Hello,

We weld long steel frames, and we need an overhead gantry robot to carry a row of welding and handling tooling across the work and up and down over it. We would take 12 a year for our own plants and sister companies.

The tooling weighs up to 500 kg in all and may sit anywhere along 5 m, even all at one end. We want at least ten bolt-on places for it. It must also carry a small welding arm, counted in the 500 kg. The arm's base takes four M16 on a 360 mm square with a 90 mm cable passage, and must stand at least 0.4 m above whatever carries the tooling. We need 2.1 m of traverse at 1 m/s, reached at 1 m/s², and 0.85 m of lift at 0.4 m/s. Positions should repeat within 0.2 mm.

Fixtures 5.5 m long and 1 m high roll in from the front. For loading, the underside of the tooling carrier must rise to 1.9 m. The bay is 10.5 m by 5.5 m, with 5 m of headroom at every position. The concrete floor is up to 20 mm out of level, and our crane lifts 1 t.

The cell is fenced, with weld dust and spatter. It runs two shifts, with a full traverse and back every two minutes, for ten years. People go in to change tooling, so the load must stay up without power and be lockable. We supply 380 V three-phase at 40 A and air at 6 bar; the tooling needs control signals and air.

The maker has casting and forging suppliers, lathes, sheet work, moulders, a 12 m portal mill, gear cutters, welding with a stress-relief furnace, and the usual catalogue houses. Steel bar and tube come in 6 m lengths.

Regards,
Production Engineering

# The design

**1. What one end has to carry**

The awkward case is 500 kg at one end of the tooling row. I support the row at two points 6.2 m apart, with the outer tool pads 2.76 m from the middle. One support then takes (3.10 + 2.76) / 6.20 = 94.5% of the payload, or 473 kg. Its share of the tooling beam and pedestal (332 of an estimated 605 kg, as the pedestal stands off the middle) and one mast (185 kg) bring it to 990 kg, or 9.7 kN. A 370 kg carriage makes 1360 kg to move sideways at that end.

**2. Two lifting masts on a fixed frame**

- One central mast on a travelling bridge needs only one lift drive. But the payload at 2.76 m gives it 13.5 kN m. With guide blocks 370 mm apart that is 37 kN per pair, and the row's ends would swing. Two masts carry the load almost directly.
- A portal rolling on the floor would also move its own legs, and puts its rails in the dirt. Four fixed columns keep the moving parts light and high.

Each end beam carries a carriage, and each carriage guides a mast. One tooling beam joins the masts' feet. The controller gears the drives of both ends together.

**3. Room for the fixture**

The columns stand 7.0 m by 4.2 m apart. Their 875 mm foot boxes and braces point outward; pointing inward they would leave less than 5 m for a 5.5 m fixture. The gap between floor plates is 6.35 m. Knee braces under the front and rear ties end 1.31 m above the floor, clear of the fixture.

**4. A frame sized by stiffness**

- **End beams:** S355 tube, 300 x 300 x 8. With 13 kN in the middle of 4.2 m and hinged ends, sag is FL³/48EI = 0.75 mm. A 200 mm tube of the same wall would sag over three times as much.
- **Columns:** S355 tube, 300 x 300 x 6. Accelerating the 1360 kg of a fully loaded end at 1 m/s² puts 0.68 kN on each of its two columns. Even with free heads they bend 0.19 mm over 2.62 m, so the short direction needs no braces.
- **Tooling beam:** a ladder of two 150 x 200 x 5 tubes, 750 mm wide over the tubes. The full payload at mid-span, shared by both tubes, bends it about 3 mm with hinged ends.
- **Feet:** M24 studs hold each foot plate 80 mm above its floor plate, so nuts and jack screws take up the floor.

**5. Travel and guides**

Between the stop plates there are 3770 mm. The 1080 mm carriage and two absorbers standing 95 mm proud leave 2500 mm. Limit sensors 80 mm before each end leave 2340 mm to work in. The lift has 1115 mm between stops and 955 mm between sensors.

Each carriage has six long size 35 blocks on two rails 200 mm apart. Each mast has two rails and four blocks. One rail of a pair lies against a milled shoulder; the other is set parallel to it. The hardest-worked Y block takes an estimated 7.9 kN, or 9.3 kN if the carriage is taken as rigid. At 9.3 kN and a load factor of 1.2, life is 50 km x (60.2 / 11.2)³, about 7800 km. Ten years, taken at 250 days each, need about 5600 km.

End seals alone would let hard spatter under their lips, and it would gather in the rails' 276 screw holes. So every block has a steel scraper 1.5 mm thick at each end, and a brass cap closes every hole flush. With an absorber fully in, the outermost Y seals are 2 mm inside the rail ends, and their scrapers 0.5 mm.

**6. Drives**

All four axes use ground module 3 helical racks and 24-tooth pinions, 240 mm a turn. Right-angle worm boxes let the motors stand upright. In line, the motor alone would add 300 mm to each drive's reach. The price is poor efficiency from rest.

| | Traverse | Lift |
|---|---|---|
| Motor, ratio | 3 kW, 10:1 | 6 kW, 30:1 |
| Needed | 1.5 kN at 1 m/s² | 9.7 kN |
| Rated force | 9.55 x 10 x 0.9 / 0.0382 = 2.25 kN | 19.1 x 30 x 0.85 / 0.0382 = 12.75 kN |
| Top speed | 1.2 m/s | 0.5 m/s, with 10.2 kN |

From rest the lift's worm passes an estimated 53%. It then needs 9.7 x 38.2 / (30 x 0.53) = 23 N m of the 30 N m allowed. A 3210 bearing behind each pinion takes the overhung tooth load. Slotted reducer plates and push screws set the mesh.

**7. Holding and stopping**

The lift's brake needs 9.7 x 38.2 / 30 = 12.4 N m and has 32. For people inside, a 20 kN bolt locks each mast, at holes 190 mm apart. The controller parks the lift at one of them before it unlocks the gate.

A runaway traverse brings ½ x 1360 x 1.2² = 0.98 kJ, plus 0.33 kJ from the drive still pushing. With the spinning motor that is about 1.4 kJ; the absorber takes 2.04 kJ. Such a stop wrenches the mast in its carriage, so plate, cheeks and front strips form a screwed box round it.

**8. Tooling, power and air**

Twelve pads, six on each side of the beam, are machined in line. A pedestal lifts the arm's base 495 mm above the beam. Each rear column has five coded sockets for drives and sensors, and a sixth connection: tooling signals at one end, air at the other. From there the lines run through a chain of 150 mm radius, over ten times the thickest cable. The tooling's lead and hose hang in loops to the mast caps and run down inside the masts.

**Making twelve a year**

- Laser-cut plate and sawn tube need no patterns or dies, so the frame is welded from them.
- All weldments but the pedestal are stress relieved whole, then faced on the portal mill. Pads carry spare thickness for this.
- Ties and tooling tubes exceed 6 m, so each is butt-welded from two lengths.
- Bearing housings and pinion shafts are turned; the shafts' seats are ground.
- Rails, blocks, racks, pinions, worm boxes, motors, absorbers, chains and sensors are bought.

**Assembly and service**

1. Lay the floor plates, fit the studs, and stand and plumb the columns.
2. Fit rails and racks to the end beams and cap the rails' screw holes; lift the beams on, level them with jacks and fill with shims.
3. Add ties and knees. Slots and shims take up weld errors.
4. With the frame square, ream and dowel the heads, and drill the floor through its plates.
5. Hang the carriages, then the masts on their lock bolts.
6. Fit the drives and set their mesh; then oilers, chains, sensors and cables.
7. Screw the tooling beam to both masts, then ream and dowel it.

A drive comes off with its plate while the lock bolt holds the mast.

**Check against the brief**

- 500 kg anywhere along 5 m: met; the outer pads are 5.52 m apart, the loaded end's lift has 12.75 kN for 9.7 kN, and at mid-span the payload would add 40 MPa even to one tube alone, of the 355 at which S355 yields.
- Ten tooling places: met, 12.
- Arm base: met, 495 mm up, with the asked pattern and passage.
- Traverse 2.1 m at 1 m/s and 1 m/s²: met, 2.34 m and 1.2 m/s; the last 250 mm before each limit are held to 0.5 m/s, about what braking at 1 m/s² asks anyway when the 2.1 m lie midway between the limits.
- Lift 0.85 m at 0.4 m/s: met, 0.955 m and 0.5 m/s; at 0.4 m/s the full rated force is there. At top speed with an end load only 0.5 kN is left for friction.
- Repeatability 0.2 mm: not shown, and to be tested. The encoders sit on the motors, so traverse backlash counts: the pinions' 0.15 mm leaves 0.05 mm for the worm boxes. Before release the traverse needs a linear scale on each end beam, or a control that always arrives from one side; the model has neither.
- Fixture and loading height: met; 6.35 m gap, underside up to 2.145 m.
- Bay and headroom: met; 9.31 x 4.86 m, and 4.51 m high with the masts at their upper stop, where the arm has 2.10 m above its base. The control cabinet is separate and not in the model; its place outside the bay is to be agreed.
- Floor 20 mm out: met by the studs, with 58 mm free below the lower nuts and 59 mm above the upper ones.
- Crane 1 t: met by estimate; the heaviest lifts are about 0.6 t.
- Ten years: the traverse guides meet it by estimate, but only if scrapers and caps keep the spatter out. That, the lift's guides, the shaft bearings, the rack teeth and worm wear are to be tested. The racks and the hanging lead and hose still need spatter covers.
- Load held without power: met by calculation; brakes are to be proved on each machine.
- Load locked for people inside: missed; the bolts can carry it, but someone must go in to set them while it hangs on its brakes.
- Supply: met for the gantry itself; about 22 kVA is 33 A. Tooling signals come out under one mast and air under the other.

That miss must be cured before I release the machine for building, and the model that follows doesn't have the cure:

- The lift has no counterbalance or fall arrest beyond brakes and bolts, and the bolts are set by hand, 2.7 m up, beside a load that hangs on its brakes alone. Once the lift is parked, the bolts must go in by themselves, and the gate must stay locked until both report home. What has to be worked out is the drive that draws each sprung bolt back: the near carriage has no air, and a 24 V coil with 22 mm of stroke needs room behind the mast, where the tooling's lead and hose hang.

Still open: the beam's sag changes with the load, so positions must be taught with the tooling fitted. A 33 kg part picked up at mid-span adds up to 0.2 mm, so I must ask what the grippers lift. No power or welding lines are laid for the arm; they need their own way to the pedestal, to be drawn once the buyer names the arm and its current, as the gantry leaves under 7 A.

design.py (build123d, millimetres) builds the pieces and their assembly, and ends with product, the parts list, where each made piece names the folder of its shop programs. Its other words: bodies: what moves as one, the first standing still; joins: how the copies of a body hold; joints: a tree, each at 0 in the pose drawn; stops: copies that meet at the end of a range; loops: pins that close a linkage; couples: gears, screws, belts and cables; cables: drawn only; order: each copy with the way it comes from, and how far; show: about six seconds of the product at work; stands: false if it is held, hung or bolted down; mounted: what a wall, door or bench holds; carries: the load of its use; yearly: how many are made in a year; spec: the ratings, loads, sizes and flows of such a product; drives: what moves each axis; tools: tool points with their payload; tolerances: datums, sizes and fits that matter, by piece. Part 1 of 4:

FILE: design.py
"""Four-column gantry robot: two carriages on the end beams, two masts, and one tooling beam between them."""
import math
from collections import namedtuple

from build123d import *


# X runs along the tooling beam, Y along the end beams. The two ends mirror each other: "u" is the distance from the middle along X.
Tube = namedtuple("Tube", "w h wall r")
Plate = namedtuple("Plate", "x y t")
Gusset = namedtuple("Gusset", "out high t")
Key = namedtuple("Key", "w h length seat hub")  # DIN 6885 A, with its depths in shaft and hub
NEAR, FAR = -1, 1
FRONT, REAR = -1, 1
OUT, IN, AHEAD, BACK, UP, DOWN = (1, 0, 0), (-1, 0, 0), (0, -1, 0), (0, 1, 0), (0, 0, 1), (0, 0, -1)
ON_BASE = (Align.CENTER, Align.CENTER, Align.MIN)
HANGING = (Align.CENTER, Align.CENTER, Align.MAX)


def grid(pitch_x, pitch_y, count_x=2, count_y=2, centre=(0, 0)):
    return [(centre[0] + (i - (count_x - 1) / 2) * pitch_x, centre[1] + (j - (count_y - 1) / 2) * pitch_y) for i in range(count_x) for j in range(count_y)]


def row(pitch, length):
    """As many evenly spaced places as a length holds, about its middle."""
    return [x for x, _ in grid(pitch, 0, round(length / pitch), 1)]


def corners(circle):
    """Four places on a bolt circle, at 45 degrees."""
    return grid(circle / math.sqrt(2), circle / math.sqrt(2))


# Threads and fasteners. Screws are of grade 10.9 and torqued; all that turn or ride on a carriage are set with threadlocker
PITCH = {5: 0.8, 6: 1, 8: 1.25, 10: 1.5, 12: 1.75, 16: 2, 20: 2.5, 24: 3}
CLEAR = {5: 5.5, 6: 6.6, 8: 9, 10: 11, 12: 13.5, 16: 17.5, 20: 22, 24: 26}
CAP_HEAD = {5: (8.5, 4), 6: (10, 5), 8: (13, 6), 10: (16, 8), 12: (18, 10), 16: (24, 14)}  # ISO 4762: across, key
HEXAGON = {6: (10, 4, 5.2), 10: (16, 6.4, 8.4), 12: (18, 7.5, 10.8), 16: (24, 10, 14.8), 20: (30, 12.5, 18), 24: (36, 15, 21.5)}  # ISO 4017, 4032: flats, head, nut
WASHER = {6: (6.4, 12, 1.6), 12: (13, 24, 2.5), 16: (17, 30, 3), 24: (25, 44, 4)}  # ISO 7089
SUNK_HEAD = 2.24  # ISO 10642: the head's diameter over the thread's
LEAD_IN = 1
VENT = 10  # in every closed hollow of a weldment
SHIM_T = 4  # a pack of 0 to 8, made up at assembly and drawn as one leaf

# Feet
SPAN_X, SPAN_Y = 7000, 4200
COLUMN_U, COLUMN_Y = SPAN_X / 2, SPAN_Y / 2
FLOOR_PLATE, FLOOR_SHIFT = Plate(1480, 660, 25), 35
ANCHORS, ANCHOR_HIGH = grid(325, 600, 5, 2), 60
ANCHOR_HOLE = 20  # the 18 mm masonry drill of a bonded M16 anchor goes through the plate
FOOT_PLATE, FOOT_CORNER = Plate(1320, 490, 25), 25
FOOT_U, FOOT_TOP = COLUMN_U + 380, 130
FOOT_ROWS = 390
STUDS, STUD_LENGTH = grid(290, FOOT_ROWS, 5, 2), 235
FLOOR_STUDS = [(x - FLOOR_SHIFT, y) for x, y in STUDS]
FOOT_JACKS, FOOT_JACK_LENGTH = grid(870, FOOT_ROWS), 150
FOOT_TUBE, FOOT_BOX_LENGTH = Tube(200, 200, 5, 12), 875
FOOT_VENT_X = 100
FOOT_BRACE_RUN, FOOT_BRACE_ANGLE = 735, 56
FOOT_GUSSET, FOOT_GUSSET_U = Gusset(85, 185, 12), COLUMN_U + 610
GUSSET_LAND, GUSSET_RELIEF = 8, 15
CAP_T, CAP_INSET = 6, 3  # tube ends are closed by a plate that leaves a corner for the weld

# Columns
COLUMN_TUBE = Tube(300, 300, 6, 18)
BEAM_TUBE, BEAM_TOP = Tube(300, 300, 8, 20), 2900
BEAM_Z, BEAM_BOTTOM = BEAM_TOP - BEAM_TUBE.h / 2, BEAM_TOP - BEAM_TUBE.h
HEAD_PLATE = Plate(530, 430, 18)  # column cap and beam seat
HEAD_Z = BEAM_BOTTOM - HEAD_PLATE.t - SHIM_T  # the cap's top
COLUMN_LENGTH = HEAD_Z - HEAD_PLATE.t - FOOT_TOP
HEAD_ROWS = 430
HEAD_BOLTS, HEAD_JACKS, HEAD_JACK_LENGTH = grid(HEAD_ROWS, 230), grid(HEAD_ROWS, 336), 70
HEAD_DOWELS = grid(HEAD_ROWS, 0, 2, 1, (0, 60))
HEAD_SHIM, HEAD_SHIM_X = Plate(200, 300, SHIM_T), 165  # two slide in between the jacks
RISER_HOLE = 110  # for the cables, through beam, seat and cap
WIDE_GUSSET, SLIM_GUSSET = Gusset(110, 200, 12), Gusset(62, 200, 12)
SLIM_GUSSET_X, BEAM_GUSSET_Y = 115, 205
SOCKET_Z, SOCKET_PLATE = 600, Plate(200, 200, 6)  # on the rear columns' backs
SOCKET_FACE = COLUMN_Y + COLUMN_TUBE.h / 2 + SOCKET_PLATE.t
SOCKET_RING, SOCKET_WINDOW = 56, 135  # six sockets round the earth stud, with room for fingers between their plugs
SOCKETS = sorted(tuple(Vector(SOCKET_RING, 0).rotate(Axis.Z, 15 + 60 * k))[:2] for k in range(6))
# Each kind of socket has its own count of pins, and its second key at its own angle
SOCKET_CODES = {"Y power": (6, 80), "Y encoder": (12, 120), "Tool": (19, 160), "Sensor": (16, 200), "Z encoder": (17, 240), "Z power": (8, 280)}
SOCKET_THREAD, SOCKET_PITCH, SOCKET_DEEP = 20, 1.5, 20
SOCKET_SCREWS, EARTH_THREAD = grid(170, 170), 6
LOCK_WASHER_T, LUG_T, LUG_REACH, LUG_HIGH = 0.7, 0.8, 10, 10

# End beams
BEAM_LENGTH, BEAM_CAP_HOLE = 4708, 45
BEAM_IN, BEAM_OUT = COLUMN_U - BEAM_TUBE.w / 2, COLUMN_U + BEAM_TUBE.w / 2
BEAM_HOLE, BEAM_HOLES = 80, grid(2000, 0, 2, 1, (0, -20))
STOP_PLATE, STOP_CORNER = Gusset(135, 230, 20), 20

# End stops. Hydraulic shock absorbers, M64 x 2, at both ends of Y and under the lift; two urethane buffers above it
ABSORBER_THREAD, ABSORBER_PITCH, ABSORBER_HOLE, ABSORBER_BODY, ABSORBER_REACH, ABSORBER_STROKE = 64, 2, 65, 140, 85, 49
ABSORBER_ROD, ABSORBER_BUTTON, ABSORBER_BUTTON_T, ABSORBER_NUT, ABSORBER_NUT_T = 20, 48, 20, 76, 10
ABSORBER_STAND = ABSORBER_NUT_T + ABSORBER_REACH
BUFFER_D, BUFFER_LENGTH, BUFFER_STUD = 50, 60, 15

# Ties and knees
TIE_TUBE, TIE_Z = Tube(140, 140, 4, 10), 2770
JOINT_PAD, JOINT_FLANGE, JOINT_SCREWS = Plate(260, 240, 22), Plate(260, 240, 13), grid(210, 190)
JOINT_SLOT = 10  # slots and the ties' shims take up what the weldments are off
JOINT_T = JOINT_PAD.t + JOINT_FLANGE.t
TIE_HALF = BEAM_IN - JOINT_T - SHIM_T  # two halves are butt-welded, as the saw stops at 6 m
TIE_HOLE, TIE_HOLES = 75, (740, 2220)
KNEE_TUBE, KNEE_RUN, KNEE_ANGLE = Tube(100, 100, 4, 8), 1410, 41
KNEE_TOP = TIE_Z - TIE_TUBE.h / 2 - JOINT_T
KNEE_U = COLUMN_U - COLUMN_TUBE.w / 2 - JOINT_T
KNEE_Z = KNEE_TOP - KNEE_RUN * math.tan(math.radians(KNEE_ANGLE))

# Guides: size 35 profile rail with flanged blocks
RAIL_W, RAIL_H, RAIL_WAIST, RAIL_PITCH, RAIL_BORE, RAIL_SINK = 34, 29, 25, 80, 14, 12
BLOCK_H, BLOCK_GAP, BLOCK_W, BLOCK_BODY, BLOCK_FLANGE = 48, 7.5, 100, 68, 18
Y_BLOCK_LENGTH, Z_BLOCK_LENGTH, BLOCK_CAPS = 138, 112, 32
BLOCK_SCREWS, NIPPLE_H, NIPPLE_LENGTH = grid(62, 82), 39, 10
SCRAPER_T, RAIL_CAP_T = 1.5, 3.5  # with an absorber fully in, the outermost scrapers are still 0.5 inside the Y rails' ends
PAD_SEAT, PAD_STOCK = 15, 20  # a pad is milled down to its seat, and the rest of the bar stands as a shoulder
RAIL_PAD_LENGTH, RAIL_PAD_EDGES = 1840, (-19, RAIL_W / 2, 26)  # from the screws: free edge, shoulder, back. Two to a beam rail
FLAT_PAD_W = 40  # only one rail of a pair lies against a shoulder; the other is set parallel to it with a dial gauge
Y_RAIL_LENGTH, Z_RAIL_LENGTH = 2 * RAIL_PAD_LENGTH, RAIL_PAD_LENGTH
Y_RAIL_GAUGE, Z_RAIL_GAUGE = 200, 120
# With the payload on the outer pads the hardest-worked Y block takes 7.9 of its 60.2 kN, and lasts 12,000 km at a load factor of 1.2
Y_BLOCKS, Z_BLOCKS = (-530, 110, 410), (-130, 240)  # along the carriage, and above the beam's middle
DOWEL, FRAME_DOWEL, DOWEL_LENGTH, DOWEL_OVER = 10, 16, 40, 0.015  # m6

# Racks and pinions: module 3, helical, 10 mm a tooth, 20 degrees
MODULE, TOOTH_PITCH, PRESSURE_ANGLE, BACKLASH = 3, 10, 20, 0.15
HELIX = math.degrees(math.acos(MODULE * math.pi / TOOTH_PITCH))
FLANK_SLOPE = math.tan(math.radians(PRESSURE_ANGLE)) / math.cos(math.radians(HELIX))
RACK_W, RACK_BACK, RACK_SCREW, RACK_PITCH, RACK_BORE, RACK_SINK = 29, 26, 9, 125, 15, 9
RACK_DOWEL, RACK_DOWEL_END = 8, 35  # one at each end of a length
RACK_LENGTH, RACK_PAD_EDGES = 1750, (-10, RACK_SCREW, 15)  # a beam's two lengths are set to pitch with a gauge rack before they are pinned
PINION_TEETH, PINION_FACE, PINION_LENGTH, PINION_HUB, PINION_BORE, PINION_FILLET = 24, 28, 58, 64, 45, 1
PINION_R = PINION_TEETH * TOOTH_PITCH / math.tau
FELT_TEETH, FELT_BORE, FELT_COLLAR, FELT_COLLAR_T = 18, 12, 18, 12  # it oils the pinion's whole face, and that oils the rack wherever it works
FELT_THREAD, FELT_GRIP, FELT_FLATS = 8, 10, 15  # a spanner reaches its axle from the carriage's edge
FELT_R = FELT_TEETH * TOOTH_PITCH / math.tau
FELT_LEAN = math.radians(15)  # away from the rack
FELT_ALONG, FELT_AWAY = (PINION_R + FELT_R) * math.cos(FELT_LEAN), (PINION_R + FELT_R) * math.sin(FELT_LEAN)

# Masts
MAST_TUBE, MAST_U, MAST_Y = Tube(180, 180, 6, 14), 3100, 110
MAST_BOTTOM, MAST_TOP = 1460, 3390
MAST_HOLE, MAST_HOLES = 85, [95 + 275 * k for k in range(7)]
MAST_CAP_T, MAST_CAP_REACH, MAST_GLANDS = 20, 188, [(-62, 165), (-50, 40)]
GLAND_THREAD, GLAND_PITCH, GLAND_GRIP, GLAND_HIGH = 20, 1.5, 7, 24
LOCK_HOLE, LOCK_PITCH, LOCK_COUNT = 30, 190, 6  # in the rear wall, for the bolt that holds the lift while a drive is off
MAST_GUSSET, MAST_GUSSET_Y = Gusset(90, 110, 10), 70
MAST_FOOT, MAST_SEAT = Plate(400, 750, 22), Plate(400, 750, 18)
MAST_FOOT_SCREWS = [p for p in grid(170, 280, 3, 3) if p != (0, 0)]
MAST_FOOT_DOWELS, MAST_FOOT_SLOT = grid(0, 670, 1, 2), 10  # the slots take up the span as built; the dowels then fix it
MAST_BUFFER_PITCH = 200
MAST_GUIDE_TOP = MAST_TOP - 10
Z_FLAG = Plate(28, 150, 20)

# Tooling beam
TOOL_TUBE, TOOL_GAUGE, TOOL_LENGTH = Tube(150, 200, 5, 12), 600, 6588
TOOL_SPLICE = 1000  # each tube is butt-welded from two lengths, at opposite ends
TOOL_TOP = MAST_BOTTOM - MAST_FOOT.t - MAST_SEAT.t
TOOL_Z = TOOL_TOP - TOOL_TUBE.h / 2
RUNG_TUBE, RUNG_LENGTH, RUNGS = Tube(150, 150, 4, 10), TOOL_GAUGE - TOOL_TUBE.w, (640, 1920, 3205)
MAST_SEAT_WINDOW = (270, 460)
TOOL_PAD, TOOL_PADS, TOOL_PAD_DROP = Plate(300, 110, 15), (590, 1730, 2760), 15
TOOL_KEYWAY, TOOL_PAD_HOLES = (14, 4), grid(240, 70)  # threads for the tooling, and a dowel hole in the middle
PEDESTAL_X, PEDESTAL_TUBE, PEDESTAL_LENGTH = 1660, Tube(280, 280, 6, 14), 440
PEDESTAL_SEAT, PEDESTAL_FOOT, PEDESTAL_TOP = Plate(440, 750, 15), Plate(440, 440, 15), Plate(440, 440, 25)
PEDESTAL_WINDOW, PEDESTAL_HOLE, PEDESTAL_SCREWS = 250, 90, grid(360, 360)  # the driver reaches the foot's screws through the top's holes
PEDESTAL_GUSSET = Gusset(72, 240, 12)

# Carriages. From here on, heights count from the beam's middle; places on the cheeks count from the mast's
CARRIAGE_T, CARRIAGE_STOCK = 24, 25
CARRIAGE_OUT = BEAM_IN - PAD_SEAT - BLOCK_H
CARRIAGE_IN = CARRIAGE_OUT - CARRIAGE_T
CARRIAGE_FRONT, CARRIAGE_REAR, CARRIAGE_BOTTOM, CARRIAGE_TOP = -600, 480, -160, 445
CARRIAGE_LOBE = [(290, CARRIAGE_TOP), (245, 490), (-165, 490), (-210, CARRIAGE_TOP)]
CARRIAGE_WINDOW, CARRIAGE_WINDOW_AT = 170, (-470, 300)
CARRIAGE_BLOCK_SCREWS = [(y + a, k * Y_RAIL_GAUGE / 2 + b) for y in Y_BLOCKS for k in (-1, 1) for a, b in BLOCK_SCREWS]
CARRIAGE_LEDGE = [(y, (BLOCK_W + DOWEL - Y_RAIL_GAUGE) / 2) for y in Y_BLOCKS]  # dowels that rest on the lower blocks
CHEEK_WIDE = 278
CHEEK_BACK = CARRIAGE_IN - MAST_U
CHEEK_FRONT = CHEEK_BACK - CHEEK_WIDE
GUIDE_FACE = MAST_Y - MAST_TUBE.h / 2 - PAD_SEAT - BLOCK_H
GUIDE_CHEEK_Y, GUIDE_CHEEK_Z = GUIDE_FACE - CARRIAGE_T / 2, (-220, 320)
BACK_CHEEK_Y, BACK_CHEEK_Z = MAST_Y + MAST_TUBE.h / 2 + 30 + CARRIAGE_STOCK / 2, (CARRIAGE_BOTTOM, 415)
BACK_CHEEK_FACE = BACK_CHEEK_Y + CARRIAGE_STOCK / 2
LOCK_Z, LOCK_THREAD, LOCK_THREAD_PITCH, LOCK_NOSE, LOCK_BARREL, LOCK_PIN, LOCK_STROKE = -20, 36, 2, 50, 70, 25, 22
STRIKER, STRIKER_SCREWS = Plate(260, 56, 25), grid(80, 0, 2, 1)  # under the guide cheek, as wide as the buffers that meet it
CHEEK_BLOCK_SCREWS = [(k * Z_RAIL_GAUGE / 2 + b, z + a) for z in Z_BLOCKS for k in (-1, 1) for a, b in BLOCK_SCREWS]
CHEEK_LEDGE = [((Z_RAIL_GAUGE + BLOCK_W + DOWEL) / 2, z) for z in Z_BLOCKS]  # dowels that the outer blocks lie against
# Cheeks, front plate and manifold bar close a box round the mast. Its M12 screws stand at the ends of each joint, where a hard stop of Y wrenches it
CHEEK_SCREWS, CHEEK_DOWELS, CHEEK_THREAD = (-140, -115, -85, 160, 242, 267), (-60, 190), 24
FRONT_T, FRONT_PLATE_Z, FRONT_SCREWS = 15, (-180, 110), (-142, -117, 60, 85)
MANIFOLD_BAR_Z, BAR_SCREWS = (200, 320), (240, 295)
FRONT_Y = (GUIDE_FACE - CARRIAGE_T - 6, BACK_CHEEK_FACE + 6)
POST, POST_Y, POST_Z = Tube(100, 40, 5, 0), 425, (260, 1300)
POST_SCREWS, POST_HOLE, POST_HOLES = (290, 410), 35, (790, 1015, 1240)
# The tooling's lead rises in the post, turns over between two clips, and hangs in a loop to the mast's cap
CLIP_Z, CLIP_PITCH, CLIP_SCREW, CLIP_AXIS, CLIP_W, CLIP_T, LOOP_START = 1130, 70, 13, 7.3, 12, 1.6, 600
CLIP_SCREWS = [k * (CLIP_PITCH / 2 - CLIP_SCREW) for k in (FRONT, REAR)]

# Drives. Along a drive's axis
Y_RACK_U, Y_RACK_Z = BEAM_IN - PAD_SEAT - RACK_W / 2, PINION_R
Z_RACK_U, Z_RACK_Y = MAST_U + MAST_TUBE.w / 2 + PAD_SEAT + RACK_W / 2, MAST_Y - 11
Y_PINION, Z_PINION = (-330, 0), (Z_RACK_Y - PINION_R, 380)
Y_FELT, Z_FELT = (Y_PINION[0] - FELT_ALONG, Y_PINION[1] - FELT_AWAY), (Z_PINION[0] - FELT_AWAY, Z_PINION[1] + FELT_ALONG)
# Worm boxes 090 and 110: centre distance, case from the output (back, front, half its length), depth, motor face, hollow shaft, pilot, bolt circle
Reducer = namedtuple("Reducer", "centres back front half depth motor hub bore pilot circle key ratio efficiency")
Y_REDUCER = Reducer(90, 103, 135, 103, 130, 155, 50, 35, 110, 130, Key(10, 8, 80, 5, 3.3), 10, 0.9)
Z_REDUCER = Reducer(110, 127, 167, 126, 144, 165, 60, 42, 130, 165, Key(12, 8, 100, 5, 3.3), 30, 0.85)
HUB_PROUD, PILOT_HIGH, WORM_R, WORM_JOURNAL, REDUCER_THREAD = 5, 3, 20, 36, 22
HUB_FLOAT = 0.5  # each way: the ball bearing alone locates the shaft
SHAFT_COVER_D, SHAFT_COVER_HIGH, SHAFT_COVER_T = 100, 45, 6  # on the Y reducers
# face: the carriage plate's; reach: from there to the reducer; mesh: toward the rack, with x toward the worm and y up; stack: the motor's length
# The motor's rated torque, the torque that its servo drive is limited to, and its top speed
Drive = namedtuple("Drive", "reducer face reach housing plate mesh stack torque peak rpm")
Y_DRIVE = Drive(Y_REDUCER, Y_RACK_U + PINION_FACE / 2 - CARRIAGE_IN, 75, 160, 170, (0, 1), 250, 9.55, 28.6, 3000)
Z_DRIVE = Drive(Z_REDUCER, CARRIAGE_OUT - Z_RACK_U + PINION_FACE / 2, 92, 195, 200, (-1, 0), 255, 19.1, 30, 3750)
BEARING_BORE, BEARING_D, BEARING_W, BEARING_RACE, BEARING_CORNER = 50, 90, 30.2, 68, 1.1  # 3210-2RS
BEARING_JOURNAL, BEARING_SEAT = BEARING_BORE + 0.01, BEARING_D - 0.02  # k6, M7
CIRCLIP_GROOVE, CIRCLIP_T, CIRCLIP_SLOT = 93.5, 3, 3.15  # DIN 472 90 x 3
SHIM_RING_BORE, SHIM_RING_T = 70, 0.3  # DIN 988, picked to leave the outer ring no end float
CIRCLIP_FLANK = PINION_LENGTH - SHIM_RING_T - CIRCLIP_T
NOSE_D, NOSE_START, HOUSING_BORE, NOSE_PLAY = 105, 47, 78, 0.2
NOSE_SLOT, MESH_TRAVEL = 110, 8
# At 9.7 kN a Z shaft's fillet behind the pinion bears 60 MPa, or 120 with its notch, of the 340 that the steel endures
COLLAR_D, SHAFT_PLAY, SHAFT_SHORT, SHAFT_THREAD, CENTRE_D = 60, 0.02, 1, 22, 13
PINION_SEAT, SEAT_FILLET, COLLAR_FILLET = PINION_BORE + 0.01, 1.6, 1  # k6
KEY_CORNER, PINION_KEY = 0.5, Key(14, 9, 50, 5.5, 3.8)  # a pinion has two
END_WASHER_D, END_WASHER_T = 58, 8
REDUCER_PLATE_T, REDUCER_PLATE_EDGE, REDUCER_PLATE_CORNER, REDUCER_SLOT, REDUCER_BORE, REDUCER_SINK = 20, 22, 10, 6, 17, 11
ADJUSTER, ADJUSTER_SCREWS, ADJUSTER_AXIS, ADJUSTER_GAP, PUSH_SCREW = Plate(70, 24, 24), grid(46, 0, 2, 1), 12, 30, 55
MOTOR_W, MOTOR_FLANGE, MOTOR_PILOT, MOTOR_CIRCLE, MOTOR_SHAFT, MOTOR_KEY = 130, 12, 110, 145, (22, 55), 6  # 130 servo frame
ENCODER_COVER, MOTOR_SOCKETS = (100, 50), (110, 200)
PLUG_THREAD, PLUG_GRIP, PLUG_STAND, PLUG_BEND, PLUG_ARM = 23, 10, 8, 28, 50  # M23 x 1
SMALL_PLUG_THREAD, SMALL_PLUG_GRIP, SMALL_PLUG_LENGTH = 12, 8, 36  # M12 x 1, A-coded

# Travel from the pose as drawn, to where an end stop is first touched. The controller works between the limit sensors: 2340 on Y, 955 on Z.
# An absorber takes 2 kJ; at full speed, with the drive still pushing, Y brings 1.4 kJ and Z 1.9. Every block stays on its rail to the end of that stroke
STOP_FACE = COLUMN_Y - BEAM_GUSSET_Y - STOP_PLATE.t / 2
Y_RANGE = (ABSORBER_STAND - STOP_FACE - CARRIAGE_FRONT, STOP_FACE - ABSORBER_STAND - CARRIAGE_REAR)
Z_RANGE = (BEAM_Z + BACK_CHEEK_Z[1] + ABSORBER_STAND - MAST_TOP, BEAM_Z + GUIDE_CHEEK_Z[0] - STRIKER.t - MAST_BOTTOM - BUFFER_LENGTH)
STOP_ABSORBER = (BEAM_IN - CARRIAGE_OUT + CARRIAGE_T / 2, BEAM_Z - BEAM_BOTTOM)
MAST_BUFFERS, MAST_ABSORBER = grid(MAST_BUFFER_PITCH, 0, 2, 1, (0, GUIDE_CHEEK_Y - MAST_Y)), (0, BACK_CHEEK_Y - MAST_Y)
LOCK_HOLES = [BEAM_Z + LOCK_Z - MAST_BOTTOM - k * LOCK_PITCH for k in range(LOCK_COUNT)]
PAYLOAD = 500  # kg, with the tooling, anywhere between the outer tool pads

# Chain and tray
TRAY, TRAY_LIP = Plate(184, 1980, 3), 25
TRAY_SCREWS = grid(148, 750, 2, 3)
CHAIN_W, CHAIN_H, CHAIN_R, CHAIN_SIDE, CHAIN_PIN, CHAIN_PLAY, CHAIN_LINK_H = 130, 50, 150, 4, 12, 0.2, 48
CHAIN_LINKS, CHAIN_IDLE = (11, 6, 10), 2  # lower run, bend, upper run; and the links at each end that the bend never reaches
ROLLING_LINKS = range(CHAIN_IDLE + 1, sum(CHAIN_LINKS) - CHAIN_IDLE + 1)
CHAIN_FOLD, CHAIN_SLACK = 180 / CHAIN_LINKS[1], 1  # degrees that a link folds, and gives beyond that either way
CHAIN_PITCH = 2 * CHAIN_R * math.sin(math.pi / 2 / CHAIN_LINKS[1])
CHAIN_Y, CHAIN_Z = -1246, BEAM_TUBE.h / 2 + TRAY.t + CHAIN_H / 2 + CHAIN_R
CHAIN_END_LENGTH, CHAIN_END_T, CHAIN_END_SCREWS = 70, 4, grid(96, 0, 2, 1, (0, 50))
FIXED_END_Y, MOVING_END_Y = CHAIN_Y + CHAIN_LINKS[0] * CHAIN_PITCH, CHAIN_Y + CHAIN_LINKS[2] * CHAIN_PITCH
FIXED_END_SCREWS = [(x, FIXED_END_Y + y) for x, y in CHAIN_END_SCREWS]
TRAY_END_HOLES = [(x, k * (y + TRAY.y / 2)) for x, y in FIXED_END_SCREWS for k in (-1, 1)]
CLAMP, CLAMP_AXIS, RISER_CLAMP_Y = Plate(112, 16, 36), CHAIN_H / 2 - CHAIN_END_T, 2030  # at both ends of the chain, and where the cables leave the column
RISER_CLAMP_SCREWS = [(x, RISER_CLAMP_Y) for x, _ in CHAIN_END_SCREWS]
BEAM_TOP_SCREWS = [(x, y + k * TRAY.y / 2) for x, y in TRAY_SCREWS for k in (-1, 1)]
CHAIN_BRACKET = Plate(310, 110, CHAIN_Z + CHAIN_R - CHAIN_H / 2 - CARRIAGE_TOP)
CHAIN_BRACKET_AT = (CARRIAGE_IN + CHAIN_BRACKET.x / 2, -405)
CHAIN_BRACKET_SCREWS, CHAIN_BRACKET_THREAD = grid(0, 70, 1, 2, (CARRIAGE_T / 2 - CHAIN_BRACKET.x / 2, 0)), 20
CHAIN_BRACKET_HOLES = [(COLUMN_U + x - CHAIN_BRACKET_AT[0], MOVING_END_Y + y - CHAIN_BRACKET_AT[1]) for x, y in CHAIN_END_SCREWS]

# Sensors and oil
SENSOR_W, SENSOR_LENGTH, SENSOR_FACE, SENSOR_HOLES = 40, 118, 105, grid(60, 30, 2, 2, (76, 0))
SENSOR_SCREWS = SENSOR_HOLES[::3]
SENSOR_BRACKET, SENSOR_BRACKET_Y, SENSOR_BRACKET_TOP = Plate(400, 380, 6), 50, 229
SENSOR_FLANGE, SENSOR_TAB, SENSOR_BRACKET_SCREWS = 50, (50, 90), grid(140, 0, 2, 1, (SENSOR_BRACKET_Y, 194))
SENSOR_U, Y_SENSORS = BEAM_OUT + 80, (-165, 0, 165)  # home, front limit and rear limit, about the bracket's middle
TAB_FACE = SENSOR_U - SENSOR_W / 2 - CARRIAGE_OUT
TAB_SCREWS = [(TAB_FACE, y + b, SENSOR_FACE + a - SENSOR_BRACKET_TOP) for y in Y_SENSORS for a, b in SENSOR_SCREWS]
FLAG, FLAG_FOOT, FLAG_GAP, FLAG_SLOT, FLAG_SCREWS = Plate(100, 90, 5), 50, 5, 8, grid(44, 0, 2, 1, (0, -32))  # the slots set the gap
FLAG_TOP, FLAG_OVERRUN = SENSOR_FACE - FLAG_GAP, 10  # a limit trips 80 before the absorber, and stays over its flag until the carriage is there
LIMIT_FLAGS = [end + SENSOR_BRACKET_Y + y - k * (FLAG.y / 2 - FLAG_OVERRUN) for k, end, y in zip((FRONT, REAR), Y_RANGE, Y_SENSORS[1:])]
BEAM_FLAG_SCREWS = [(y + a, FLAG_TOP + b) for y in LIMIT_FLAGS for a, b in FLAG_SCREWS]
Z_SENSOR_GAP, Z_SENSOR_LENGTH, Z_SENSOR_THREAD = 2, 75, 12  # the thread sets the gap
Z_LIMITS, Z_HOME = (Z_RANGE[0] + 100, Z_RANGE[1] - 60), 130  # from full speed the lift stops in 65 going down and 40 going up, with 50 ms of delay
# Home, upper and lower limit: the mast's face, the place on that cheek
Z_SENSORS = [(FRONT, (16, -203), Z_HOME), (FRONT, (-16, -203), Z_LIMITS[1] + Z_FLAG.y / 2), (REAR, (50, 150), Z_LIMITS[0] - Z_FLAG.y / 2)]
CHEEK_SENSORS = {end: [at for face, at, _ in Z_SENSORS if face == end] for end in (FRONT, REAR)}
Z_SENSOR_FACE = MAST_TUBE.h / 2 + Z_FLAG.t + Z_SENSOR_GAP
SENSOR_BOX, SENSOR_BOX_AT, SENSOR_BOX_SCREWS = Plate(150, 60, 24), (350, 345), grid(134, 0, 2, 1)
SENSOR_PORTS = grid(28, 30, 4, 2)
LEAD_HOLE, LEAD_HOLES = 30, {FRONT: (-102, 255), REAR: (285, 345)}
PUMP, PUMP_AT, PUMP_SCREWS, TANK = Plate(100, 90, 90), (-272, 350), grid(0, 66, 1, 2, (-62, 0)), (86, 120)
PUMP_FOOT_T = 5
Y_MANIFOLD, Z_MANIFOLD, OUTLET_PITCH, OUTLET_LENGTH = Plate(24, 166, 18), Plate(24, 130, 18), 18, 12
MANIFOLD_END = 20
Y_MANIFOLD_AT, Z_MANIFOLD_AT = (-290, 210), (MAST_Y, 275)

# Cables and oil lines. Their ties and clips along the carriage are left out
Y_POWER_D, Z_POWER_D, ENCODER_D, SIGNAL_D, TOOL_D, LEAD_D, EARTH_D, OIL_D = 11, 14, 8, 9, 10, 5, 4, 4
CABLE_BEND, LANE_PITCH = 4, 20  # the radius, in diameters; and from one cable to the next on a carriage
GLAND_D, GLAND_LENGTH = 18, 15
TRUNK, TRUNK_GAP = (Y_POWER_D, ENCODER_D, TOOL_D, SIGNAL_D, ENCODER_D, Z_POWER_D, EARTH_D), 3  # side by side through the chain, from the inside out
TRACKS = [(sum(TRUNK[:k]) - sum(TRUNK[k + 1:]) + (2 * k + 1 - len(TRUNK)) * TRUNK_GAP) / 2 for k in range(len(TRUNK))]
BOND_AT, EARTH_COLOUR = (-335, 405), "#9ab82a plastic"  # the carriage's earth screw


# Layouts that follow from the sizes
def reducer_screws(drive):
    return [(x, k * (drive.plate / 2 - 25)) for x in (-drive.reducer.back - 22, drive.reducer.front + 28) for k in (-1, 1)]


def holding_holes(drive):
    return [(x, 0) for x, _ in reducer_screws(drive)[::2]]  # they hold a reducer's plate on the mill


def reducer_plate_ends(drive):
    xs = [x for x, _ in reducer_screws(drive)]
    return min(xs) - REDUCER_PLATE_EDGE, max(xs) + REDUCER_PLATE_EDGE


def pushed_edge(drive):
    """From a drive's axis to the edge of its plate that the push screw bears on."""
    return drive.plate / 2 if drive.mesh[1] else reducer_plate_ends(drive)[1]


def adjuster_screws(drive):
    (a, b), away = drive.mesh, pushed_edge(drive) + ADJUSTER_GAP
    return [(-a * away + b * x, -b * away + a * x) for x, _ in ADJUSTER_SCREWS]


def on_carriage(drive, points):
    """Places about a drive's axis, as (y, z) on the carriage plate."""
    (y, z), way = (Y_PINION, 1) if drive is Y_DRIVE else (Z_PINION, -1)
    return [(y + way * a, z + b) for a, b in points]


def upright(at, points):
    """Screw places of a unit whose x points up, as (y, z) on its plate."""
    return [(at[0] + b, at[1] + a) for a, b in points]


def hub_span(drive):
    start = drive.face + drive.reach - HUB_PROUD
    return start, start + drive.reducer.depth + 2 * HUB_PROUD


def keyways(drive):
    """Shaft diameter, key, middle and side of each keyway."""
    return [*[(PINION_BORE, PINION_KEY, PINION_LENGTH / 2, side) for side in (1, -1)], (drive.reducer.bore, drive.reducer.key, sum(hub_span(drive)) / 2, 1)]


def felt_stand(drive):
    return drive.face - CARRIAGE_T - PINION_FACE


def outlets(manifold):
    return row(OUTLET_PITCH, manifold.y - 2 * MANIFOLD_END)


def manifold_screws(manifold):
    return grid(0, manifold.y - OUTLET_PITCH, 1, 2)


def under_mast(middle):
    """The mouths in a tooling tube's top that take the tips of a mast's screws."""
    return [(middle + x, TOOL_GAUGE / 2 - y, TOOL_TUBE.h / 2) for x, y in MAST_FOOT_SCREWS if y > 0]


def brace_length(run, angle):
    return run / math.cos(math.radians(angle))


CARRIAGE_TAPS = {
    12: on_carriage(Y_DRIVE, reducer_screws(Y_DRIVE)) + on_carriage(Z_DRIVE, reducer_screws(Z_DRIVE)),
    10: [(POST_Y, z) for z in POST_SCREWS],
    8: on_carriage(Y_DRIVE, adjuster_screws(Y_DRIVE)) + on_carriage(Z_DRIVE, adjuster_screws(Z_DRIVE)) + SENSOR_BRACKET_SCREWS + [Y_FELT, Z_FELT],
    6: upright(PUMP_AT, PUMP_SCREWS) + upright(Y_MANIFOLD_AT, manifold_screws(Y_MANIFOLD)) + upright(SENSOR_BOX_AT, SENSOR_BOX_SCREWS) + [BOND_AT],
}
CARRIAGE_CHEEK_SCREWS = [(y, z) for y in (GUIDE_CHEEK_Y, BACK_CHEEK_Y) for z in CHEEK_SCREWS]
CARRIAGE_DOWELS = [(y, z) for y in (GUIDE_CHEEK_Y, BACK_CHEEK_Y) for z in CHEEK_DOWELS]
CARRIAGE_EDGE_SCREWS = [CHAIN_BRACKET_AT[1] + y for _, y in CHAIN_BRACKET_SCREWS]
FRONT_PLATE_SCREWS = [(y, z) for y in (GUIDE_CHEEK_Y, BACK_CHEEK_Y) for z in FRONT_SCREWS]
MANIFOLD_BAR_SCREWS = [(y, z) for y in (GUIDE_CHEEK_Y, BACK_CHEEK_Y) for z in BAR_SCREWS]
RACK_DOWELS = [k * (RACK_LENGTH / 2 - RACK_DOWEL_END) for k in (-1, 1)]
LONG_TUBE_HOLES, SHORT_TUBE_HOLES = under_mast(TOOL_LENGTH / 2 - MAST_U), under_mast(MAST_U + TOOL_SPLICE - TOOL_LENGTH / 2)


# Sections and features that several pieces share
def hollow(tube, plane=Plane.XY):
    with BuildSketch(plane) as section:
        RectangleRounded(tube.w, tube.h, tube.r)
        RectangleRounded(tube.w - 2 * tube.wall, tube.h - 2 * tube.wall, tube.r - tube.wall, mode=Mode.SUBTRACT)
    return section.sketch


def blank(plate, corner=5):
    """A plate's outline, on its underside; plates lie about their middle plane."""
    with BuildSketch(Plane.XY.offset(-plate.t / 2)) as outline:
        RectangleRounded(plate.x, plate.y, corner)
    return outline.sketch


def folded(points, thickness, plane):
    """The section of sheet along a middle line, bent at an inside radius of one thickness."""
    with BuildSketch(plane) as section:
        with BuildLine() as middle:
            FilletPolyline(*points, radius=1.5 * thickness)
        trace(middle.line, line_width=thickness)
    return section.sketch


def turned(profile):
    """Half a section, as (radius, z), for a revolve about Z."""
    with BuildSketch(Plane.XZ) as section:
        Polygon(*profile, align=None)
    return section.sketch


def holes(d, points, depth=None):
    with Locations(*points):
        Hole(d / 2, depth)


def slots(d, travel, points):
    """Along X."""
    with BuildSketch() as outline:
        with Locations(*points):
            SlotCenterToCenter(travel, d)
    return outline.sketch


def blind_taps(d, mouths, way, depth):
    """Tapped holes, drilled four pitches deeper than their thread."""
    with Locations(*[Plane(mouth, z_dir=-Vector(way)) for mouth in mouths]):
        Hole(d / 2, depth)
        Hole((d - PITCH[d]) / 2, depth + 4 * PITCH[d])


def wall_holes(d, mouths, way, wall):
    with Locations(*[Plane(mouth, z_dir=-Vector(way)) for mouth in mouths]):
        Hole(d / 2, wall + 1)


def gusset(size):
    with BuildPart() as part:
        with BuildSketch(Plane.XY.offset(-size.t / 2)):
            Polygon((GUSSET_RELIEF, 0), (size.out, 0), (size.out, GUSSET_LAND), (GUSSET_LAND, size.high), (0, size.high), (0, GUSSET_RELIEF), align=None)
        extrude(amount=size.t)
    return part.part


def tube_cap(tube, hole=0):
    with BuildPart() as part:
        extrude(blank(Plate(tube.w - 2 * CAP_INSET, tube.h - 2 * CAP_INSET, CAP_T), tube.r - CAP_INSET), CAP_T)
        if hole:
            Hole(hole / 2)
    return part.part


def brace(tube, run, angle, vent):
    """Along X, from its level end to its upright end."""
    length, slope = brace_length(run, angle), math.radians(angle)
    with BuildPart() as part:
        extrude(hollow(tube, Plane.YZ.offset(-tube.h)), length + 2 * tube.h)
        split(bisect_by=Plane((0, 0, 0), z_dir=(math.sin(slope), 0, math.cos(slope))))
        split(bisect_by=Plane((length, 0, 0), z_dir=(-math.cos(slope), 0, math.sin(slope))))
        if vent:
            wall_holes(VENT, [(length / 2, 0, -tube.h / 2)], UP, tube.wall)
    return part.part


# Feet and columns
def make_floor_plate():
    with BuildPart() as part:
        extrude(blank(FLOOR_PLATE), FLOOR_PLATE.t)
        holes(ANCHOR_HOLE, ANCHORS)
        holes(24, FLOOR_STUDS)
    return part.part


def make_foot_plate():
    with BuildPart() as part:
        extrude(blank(FOOT_PLATE, FOOT_CORNER), FOOT_PLATE.t)
        holes(CLEAR[24], STUDS)
        holes(24, FOOT_JACKS)
    return part.part


def make_foot_box():
    with BuildPart() as part:
        extrude(hollow(FOOT_TUBE, Plane.YZ), FOOT_BOX_LENGTH)
        wall_holes(VENT, [(FOOT_VENT_X, 0, FOOT_TUBE.h / 2)], DOWN, FOOT_TUBE.wall)
    return part.part


def make_foot_cap():
    return tube_cap(FOOT_TUBE)


def make_foot_brace():
    return brace(FOOT_TUBE, FOOT_BRACE_RUN, FOOT_BRACE_ANGLE, vent=True)


def make_foot_gusset():
    return gusset(FOOT_GUSSET)


def make_front_column():
    with BuildPart() as part:
        extrude(hollow(COLUMN_TUBE), COLUMN_LENGTH)
    return part.part


def make_rear_column():
    back, high = COLUMN_TUBE.h / 2, SOCKET_Z - FOOT_TOP
    with BuildPart() as part:
        extrude(hollow(COLUMN_TUBE), COLUMN_LENGTH)
        wall_holes(SOCKET_WINDOW, [(0, back, high)], AHEAD, COLUMN_TUBE.wall)
        wall_holes(6, [(x, back, high + z) for x, z in SOCKET_SCREWS], AHEAD, COLUMN_TUBE.wall)
    return part.part


def make_socket_plate():
    with BuildPart() as part:
        extrude(blank(SOCKET_PLATE), SOCKET_PLATE.t)
        holes(CLEAR[6], SOCKET_SCREWS)
        holes(SOCKET_THREAD, SOCKETS)
        Hole(EARTH_THREAD / 2)
    return part.part


def make_column_cap():
    with BuildPart() as part:
        extrude(blank(HEAD_PLATE), HEAD_PLATE.t)
        Hole(RISER_HOLE / 2)
        holes(CLEAR[20], HEAD_BOLTS)
        holes(FRAME_DOWEL, HEAD_DOWELS)
    return part.part


def make_head_shim():
    with BuildPart() as part:
        extrude(blank(HEAD_SHIM), HEAD_SHIM.t)
        holes(CLEAR[20], [(x - HEAD_SHIM_X, y) for x, y in HEAD_BOLTS + HEAD_DOWELS if x > 0])
    return part.part


def make_wide_gusset():
    return gusset(WIDE_GUSSET)


def make_slim_gusset():
    return gusset(SLIM_GUSSET)


# End beams
def make_near_beam():
    top, half, wall = BEAM_TUBE.h / 2, BEAM_TUBE.w / 2, BEAM_TUBE.wall
    with BuildPart() as part:
        extrude(hollow(BEAM_TUBE, Plane.XZ.offset(-BEAM_LENGTH / 2)), BEAM_LENGTH)
        for k in (-1, 1):
            wall_holes(BEAM_HOLE, [(k * half, y, z) for y, z in BEAM_HOLES], (-k, 0, 0), wall)
        wall_holes(RISER_HOLE, [(0, k * COLUMN_Y, -top) for k in (FRONT, REAR)], UP, wall)
        wall_holes(RISER_HOLE, [(0, COLUMN_Y, top)], DOWN, wall)
        wall_holes(6, [(x, y, top) for x, y in BEAM_TOP_SCREWS + FIXED_END_SCREWS + RISER_CLAMP_SCREWS], DOWN, wall)
        wall_holes(6, [(-half, y, z) for y, z in BEAM_FLAG_SCREWS], OUT, wall)
    return part.part


def make_far_beam():
    with BuildPart() as part:
        mirror(make_near_beam(), about=Plane.YZ)
    return part.part


def make_beam_cap():
    return tube_cap(BEAM_TUBE, BEAM_CAP_HOLE)


def make_beam_seat():
    with BuildPart() as part:
        extrude(blank(HEAD_PLATE), HEAD_PLATE.t)
        Hole(RISER_HOLE / 2)
        holes(CLEAR[20], HEAD_BOLTS)
        holes(FRAME_DOWEL, HEAD_DOWELS)
        holes(16, HEAD_JACKS)
    return part.part


def make_stop_plate():
    (out, high, t), c = STOP_PLATE, STOP_CORNER
    with BuildPart() as part:
        with BuildSketch(Plane.XY.offset(-t / 2)):
            Polygon((GUSSET_RELIEF, 0), (out - c, 0), (out, c), (out, high - c), (out - c, high), (0, high), (0, GUSSET_RELIEF), align=None)
        extrude(amount=t)
        holes(ABSORBER_HOLE, [STOP_ABSORBER])
    return part.part


def pad(length, edges, pitch, dowels=()):
    # Drilled after welding, so that the drill runs on into the tube's wall; the holes are left out there
    free, shoulder, back = edges
    with BuildPart() as part:
        with BuildSketch(Plane.YZ.offset(-length / 2)):
            Polygon((free, 0), (back, 0), (back, PAD_STOCK), (shoulder, PAD_STOCK), (shoulder, PAD_SEAT), (free, PAD_SEAT), align=None)
        extrude(amount=length)
        holes(8, [(x, 0) for x in row(pitch, length)])
        for x in dowels:
            holes(RACK_DOWEL, [(x, 0)])
    return part.part


def make_rail_pad():
    return pad(RAIL_PAD_LENGTH, RAIL_PAD_EDGES, RAIL_PITCH)


def make_flat_rail_pad():
    with BuildPart() as part:
        Box(RAIL_PAD_LENGTH, FLAT_PAD_W, PAD_SEAT, align=ON_BASE)
        holes(8, [(x, 0) for x in row(RAIL_PITCH, RAIL_PAD_LENGTH)])
    return part.part


def make_rack_pad():
    return pad(RACK_LENGTH, RACK_PAD_EDGES, RACK_PITCH, RACK_DOWELS)


def make_chain_tray():
    half, low = (TRAY.x - TRAY.t) / 2, TRAY.t / 2
    with BuildPart() as part:
        extrude(folded([(-half, TRAY_LIP), (-half, low), (half, low), (half, TRAY_LIP)], TRAY.t, Plane.XZ), TRAY.y / 2, both=True)
        holes(CLEAR[6], TRAY_SCREWS + TRAY_END_HOLES)
    return part.part


def make_limit_flag():
    """Its foot lies on x = 0, and its arm's top on z = 0."""
    mid = FLAG.t / 2
    with BuildPart() as part:
        extrude(folded([(mid, -FLAG_FOOT), (mid, -mid), (FLAG.x, -mid)], FLAG.t, Plane.XZ), FLAG.y / 2, both=True)
        with BuildSketch(Plane.YZ):
            with Locations(*FLAG_SCREWS):
                SlotCenterToCenter(FLAG_SLOT, CLEAR[6], rotation=90)
        extrude(amount=FLAG.t, mode=Mode.SUBTRACT)
    return part.part


# Ties and knees
def make_tie_half():
    with BuildPart() as part:
        extrude(hollow(TIE_TUBE, Plane.YZ), TIE_HALF)
        holes(TIE_HOLE, [Plane((x, 0, 0), z_dir=BACK) for x in TIE_HOLES])
    return part.part


def make_knee_brace():
    return brace(KNEE_TUBE, KNEE_RUN, KNEE_ANGLE, vent=False)


def make_joint_flange():
    with BuildPart() as part:
        extrude(blank(JOINT_FLANGE), JOINT_FLANGE.t)
        extrude(slots(CLEAR[16], JOINT_SLOT, JOINT_SCREWS), JOINT_FLANGE.t, both=True, mode=Mode.SUBTRACT)
        Hole(CLEAR[16] / 2)  # vents the tube
    return part.part


def make_tie_shim():
    with BuildPart() as part:
        extrude(blank(JOINT_PAD._replace(t=SHIM_T)), SHIM_T)
        holes(CLEAR[16], JOINT_SCREWS)
    return part.part


def make_joint_pad():
    with BuildPart() as part:
        extrude(blank(JOINT_PAD), JOINT_PAD.t)
        holes(16, JOINT_SCREWS)
    return part.part


# Carriages. Their plates are drawn with y up
def make_carriage_plate():
    with BuildPart() as part:
        with BuildSketch(Plane.XY.offset(-CARRIAGE_T / 2)) as outline:
            Polygon((CARRIAGE_FRONT, CARRIAGE_BOTTOM), (CARRIAGE_REAR, CARRIAGE_BOTTOM), (CARRIAGE_REAR, CARRIAGE_TOP), *CARRIAGE_LOBE, (CARRIAGE_FRONT, CARRIAGE_TOP), align=None)
            fillet(outline.vertices(), 12)
            for drive in (Y_DRIVE, Z_DRIVE):  # each drive's nose has room to come into mesh
                with Locations(*on_carriage(drive, [tuple(-v * MESH_TRAVEL / 2 for v in drive.mesh)])):
                    SlotCenterToCenter(MESH_TRAVEL, NOSE_SLOT, rotation=90 * drive.mesh[1], mode=Mode.SUBTRACT)
        extrude(amount=CARRIAGE_T)
        holes(CARRIAGE_WINDOW, [CARRIAGE_WINDOW_AT])
        holes(LEAD_HOLE, LEAD_HOLES.values())
        holes(CLEAR[10], CARRIAGE_BLOCK_SCREWS)
        holes(CLEAR[12], CARRIAGE_CHEEK_SCREWS)
        holes(DOWEL, CARRIAGE_DOWELS + CARRIAGE_LEDGE)
        for d, points in CARRIAGE_TAPS.items():
            holes(d, points)
        blind_taps(8, [(y, CARRIAGE_TOP, 0) for y in CARRIAGE_EDGE_SCREWS], AHEAD, CHAIN_BRACKET_THREAD)
    return part.part


def cheek(span, t):
    with BuildPart() as part:
        with Locations((CHEEK_FRONT, span[0])):
            Box(CHEEK_WIDE, span[1] - span[0], t, align=(Align.MIN, Align.MIN, Align.CENTER))
        blind_taps(12, [(CHEEK_BACK, z, 0) for z in CHEEK_SCREWS], IN, CHEEK_THREAD)
        blind_taps(12, [(CHEEK_FRONT, z, 0) for z in FRONT_SCREWS + BAR_SCREWS], OUT, CHEEK_THREAD)
        holes(DOWEL, [Plane((CHEEK_BACK, z, 0), z_dir=OUT) for z in CHEEK_DOWELS], CHEEK_THREAD)
    return part.part


def make_guide_cheek():
    with BuildPart() as part:
        add(cheek(GUIDE_CHEEK_Z, CARRIAGE_T))
        holes(CLEAR[10], CHEEK_BLOCK_SCREWS)
        holes(DOWEL, CHEEK_LEDGE)
        holes(Z_SENSOR_THREAD, CHEEK_SENSORS[FRONT])
        blind_taps(10, [(x, GUIDE_CHEEK_Z[0], 0) for x, _ in STRIKER_SCREWS], BACK, CHEEK_THREAD)
    return part.part


def make_back_cheek():
    with BuildPart() as part:
        add(cheek(BACK_CHEEK_Z, CARRIAGE_STOCK))
        holes(Z_SENSOR_THREAD, CHEEK_SENSORS[REAR])
        holes(LOCK_THREAD, [(0, LOCK_Z)])
    return part.part


def make_striker_bar():
    with BuildPart() as part:
        extrude(blank(STRIKER), STRIKER.t)
        holes(CLEAR[10], STRIKER_SCREWS)
    return part.part


def front_strip(span):
    with BuildSketch(Plane.XY.offset(-FRONT_T / 2)) as outline:
        with Locations((sum(FRONT_Y) / 2, sum(span) / 2)):
            RectangleRounded(FRONT_Y[1] - FRONT_Y[0], span[1] - span[0], 5)
    return outline.sketch


def make_front_plate():
    with BuildPart() as part:
        extrude(front_strip(FRONT_PLATE_Z), FRONT_T)
        holes(CLEAR[12], FRONT_PLATE_SCREWS)
    return part.part


def make_manifold_bar():
    with BuildPart() as part:
        extrude(front_strip(MANIFOLD_BAR_Z), FRONT_T)
        holes(CLEAR[12], MANIFOLD_BAR_SCREWS)
        holes(6, upright(Z_MANIFOLD_AT, manifold_screws(Z_MANIFOLD)))
    return part.part


def make_chain_post():
    """A channel along X, with its back on z = 0."""
    with BuildPart() as part:
        with BuildSketch(Plane.YZ):
            Rectangle(POST.w, POST.h, align=(Align.CENTER, Align.MIN))
            with Locations((0, POST.wall)):
                Rectangle(POST.w - 2 * POST.wall, POST.h, align=(Align.CENTER, Align.MIN), mode=Mode.SUBTRACT)
        extrude(amount=POST_Z[1] - POST_Z[0])
        holes(CLEAR[10], [(z - POST_Z[0], 0) for z in POST_SCREWS])
        holes(POST_HOLE, [(z - POST_Z[0], 0) for z in POST_HOLES])
        holes(5, [(CLIP_Z - POST_Z[0], y) for y in CLIP_SCREWS])
    return part.part


def make_chain_bracket():
    with BuildPart() as part:
        extrude(blank(CHAIN_BRACKET), CHAIN_BRACKET.t)
        holes(CLEAR[8], CHAIN_BRACKET_SCREWS)
        holes(6, CHAIN_BRACKET_HOLES)
    return part.part


def make_sensor_bracket():
    """Its flange lies on x = 0, and its top on z = 0."""
    mid = SENSOR_BRACKET.t / 2
    with BuildPart() as part:
        extrude(folded([(mid, -SENSOR_FLANGE), (mid, -mid), (SENSOR_BRACKET.x, -mid)], SENSOR_BRACKET.t, Plane.XZ), SENSOR_BRACKET.y / 2, both=True)
        wall_holes(CLEAR[8], [(0, y - SENSOR_BRACKET_Y, z - SENSOR_BRACKET_TOP) for y, z in SENSOR_BRACKET_SCREWS], OUT, SENSOR_BRACKET.t)
        for y in Y_SENSORS:
            extrude(folded([(SENSOR_BRACKET.x, -mid), (TAB_FACE - mid, -mid), (TAB_FACE - mid, -SENSOR_TAB[1])], SENSOR_BRACKET.t, Plane.XZ.offset(-y)), SENSOR_TAB[0] / 2, both=True)
        wall_holes(5, TAB_SCREWS, IN, SENSOR_BRACKET.t)
    return part.part

# Drives
def shaft_steps(drive):
    """Diameter, start and end of the pinion's seat, the bearing's, the collar and the reducer's seat."""
    start, end = hub_span(drive)
    collar = PINION_LENGTH + BEARING_W
    return [(PINION_SEAT, SHAFT_SHORT, PINION_LENGTH + SHAFT_SHORT), (BEARING_JOURNAL, PINION_LENGTH + SHAFT_SHORT, collar),
            (COLLAR_D, collar, start - HUB_FLOAT), (drive.reducer.bore - SHAFT_PLAY, start - HUB_FLOAT, end + HUB_FLOAT)]


def pinion_shaft(drive):
    (pinion, first, seat), (bearing, _, collar), (_, _, start), (hub, _, last) = steps = shaft_steps(drive)

    def at(*points):
        return [v for v in section.vertices() if any(math.dist((2 * v.X, v.Y), p) < 0.001 for p in points)]

    with BuildPart() as part:
        with BuildSketch(Plane.XZ) as section:
            Polygon((0, first), *[(d / 2, z) for d, a, b in steps for z in (a, b)], (0, last), align=None)
            chamfer(at((pinion, first), (bearing, seat), (COLLAR_D, collar), (COLLAR_D, start), (hub, last)), LEAD_IN / 2)
            fillet(at((pinion, seat)), SEAT_FILLET)
            fillet(at((bearing, collar), (hub, start)), COLLAR_FILLET)
        revolve()
        for d, key, middle, side in keyways(drive):
            with BuildSketch(Plane.YZ.offset(side * (d / 2 - key.seat))):
                with Locations((0, middle)):
                    SlotOverall(key.length, key.w, rotation=90)
            extrude(amount=side * key.h, mode=Mode.SUBTRACT)
        blind_taps(10, [(0, 0, first)], UP, SHAFT_THREAD)
        blind_taps(10, [(0, 0, last)], DOWN, SHAFT_THREAD)
        with Locations(Plane((0, 0, first), z_dir=DOWN), (0, 0, last)):  # centres to DIN 332 D
            CounterSinkHole(5, CENTRE_D / 2, CENTRE_D / 2, counter_sink_angle=60)
    return part.part


def make_y_shaft():
    return pinion_shaft(Y_DRIVE)


def make_z_shaft():
    return pinion_shaft(Z_DRIVE)


def bearing_housing(drive):
    nose, body, seat, pilot, c = (NOSE_D - NOSE_PLAY) / 2, drive.housing / 2, BEARING_SEAT / 2, drive.reducer.pilot / 2, LEAD_IN
    shoulder, end, floor = drive.face + REDUCER_PLATE_T, drive.face + drive.reach, PINION_LENGTH + BEARING_W
    with BuildPart() as part:
        revolve(turned([(0, NOSE_START), (nose - c, NOSE_START), (nose, NOSE_START + c), (nose, shoulder), (body - c, shoulder), (body, shoulder + c), (body, end - c), (body - c, end), (0, end)]))
        revolve(turned([(0, NOSE_START), (seat + c, NOSE_START), (seat, NOSE_START + c), (seat, floor), (HOUSING_BORE / 2, floor), (HOUSING_BORE / 2, end - PILOT_HIGH - 1),
                        (pilot, end - PILOT_HIGH - 1), (pilot, end - c), (pilot + c, end), (0, end)]), mode=Mode.SUBTRACT)
        with Locations((0, 0, CIRCLIP_FLANK)):
            Cylinder(CIRCLIP_GROOVE / 2, CIRCLIP_SLOT, align=ON_BASE, mode=Mode.SUBTRACT)
        holes(CLEAR[10], corners(drive.reducer.circle))
    return part.part


def make_y_housing():
    return bearing_housing(Y_DRIVE)


def make_z_housing():
    return bearing_housing(Z_DRIVE)


def reducer_plate(drive):
    """It lies on the carriage plate at z = 0, with the heads of the reducer's screws sunk into that face."""
    start, end = reducer_plate_ends(drive)
    with BuildPart() as part:
        with BuildSketch():
            with Locations(((start + end) / 2, 0)):
                RectangleRounded(end - start, drive.plate, REDUCER_PLATE_CORNER)
            with Locations(*reducer_screws(drive)):
                SlotCenterToCenter(REDUCER_SLOT, CLEAR[12], rotation=90 * drive.mesh[1], mode=Mode.SUBTRACT)
        extrude(amount=REDUCER_PLATE_T)
        with Locations((0, 0, REDUCER_PLATE_T)):
            CounterSinkHole(NOSE_D / 2, NOSE_D / 2 + LEAD_IN, counter_sink_angle=90)
        with Locations(*[Plane((x, y, 0), z_dir=DOWN) for x, y in corners(drive.reducer.circle)]):
            CounterBoreHole(CLEAR[10] / 2, REDUCER_BORE / 2, REDUCER_SINK)
        holes(CLEAR[8], holding_holes(drive))
    return part.part


def make_y_reducer_plate():
    return reducer_plate(Y_DRIVE)


def make_z_reducer_plate():
    return reducer_plate(Z_DRIVE)


def make_mesh_adjuster():
    with BuildPart() as part:
        Box(*ADJUSTER, align=ON_BASE)
        holes(CLEAR[8], ADJUSTER_SCREWS)
        holes(10, [Plane((0, 0, ADJUSTER_AXIS), z_dir=BACK)])
    return part.part


def make_end_washer():
    with BuildPart() as part:
        Cylinder(END_WASHER_D / 2, END_WASHER_T, align=ON_BASE)
        chamfer(part.edges().group_by(Axis.Z)[-1], LEAD_IN)
        with Locations((0, 0, END_WASHER_T)):
            CounterSinkHole(CLEAR[10] / 2, SUNK_HEAD * 10 / 2, counter_sink_angle=90)
    return part.part


# Masts
def make_far_mast_tube():
    with BuildPart() as part:
        extrude(hollow(MAST_TUBE), MAST_TOP - MAST_BOTTOM)
        wall_holes(MAST_HOLE, [(-MAST_TUBE.w / 2, 0, z) for z in MAST_HOLES], OUT, MAST_TUBE.wall)
        wall_holes(LOCK_HOLE, [(0, MAST_TUBE.h / 2, z) for z in LOCK_HOLES], AHEAD, MAST_TUBE.wall)
    return part.part


def make_near_mast_tube():
    with BuildPart() as part:
        mirror(make_far_mast_tube(), about=Plane.YZ)
    return part.part


def make_mast_cap():
    """It reaches over the back cheek, on which its shock absorber lands."""
    front = CAP_INSET - MAST_TUBE.h / 2
    with BuildPart() as part:
        with BuildSketch(Plane.XY.offset(-MAST_CAP_T / 2)):
            with Locations((0, front)):
                RectangleRounded(MAST_TUBE.w - 2 * CAP_INSET, MAST_CAP_REACH - front, MAST_TUBE.r - CAP_INSET, align=(Align.CENTER, Align.MIN))
        extrude(amount=MAST_CAP_T)
        holes(ABSORBER_HOLE, [MAST_ABSORBER])
        holes(GLAND_THREAD, MAST_GLANDS)
    return part.part


def make_mast_foot():
    with BuildPart() as part:
        extrude(blank(MAST_FOOT), MAST_FOOT.t)
        extrude(slots(CLEAR[16], MAST_FOOT_SLOT, MAST_FOOT_SCREWS), MAST_FOOT.t, both=True, mode=Mode.SUBTRACT)
        Hole(SOCKET_THREAD / 2)  # the tooling plugs in from below
        holes(FRAME_DOWEL, MAST_FOOT_DOWELS)
        holes(10, MAST_BUFFERS)
    return part.part


def make_mast_gusset():
    return gusset(MAST_GUSSET)


def make_mast_flag():
    with BuildPart() as part:
        extrude(blank(Z_FLAG, 2), Z_FLAG.t)
    return part.part


# Tooling beam and pedestal
def make_long_tooling_tube():
    with BuildPart() as part:
        extrude(hollow(TOOL_TUBE, Plane.YZ), TOOL_LENGTH - TOOL_SPLICE)
        wall_holes(VENT, [(TOOL_SPLICE, 0, -TOOL_TUBE.h / 2)], UP, TOOL_TUBE.wall)
        wall_holes(CLEAR[16], LONG_TUBE_HOLES, DOWN, TOOL_TUBE.wall)
    return part.part


def make_short_tooling_tube():
    with BuildPart() as part:
        extrude(hollow(TOOL_TUBE, Plane.YZ), TOOL_SPLICE)
        wall_holes(CLEAR[16], SHORT_TUBE_HOLES, DOWN, TOOL_TUBE.wall)
    return part.part


def make_tooling_cap():
    return tube_cap(TOOL_TUBE)


def make_rung():
    with BuildPart() as part:
        extrude(hollow(RUNG_TUBE, Plane.YZ.offset(-RUNG_LENGTH / 2)), RUNG_LENGTH)
        wall_holes(VENT, [(0, 0, -RUNG_TUBE.h / 2)], UP, RUNG_TUBE.wall)
    return part.part
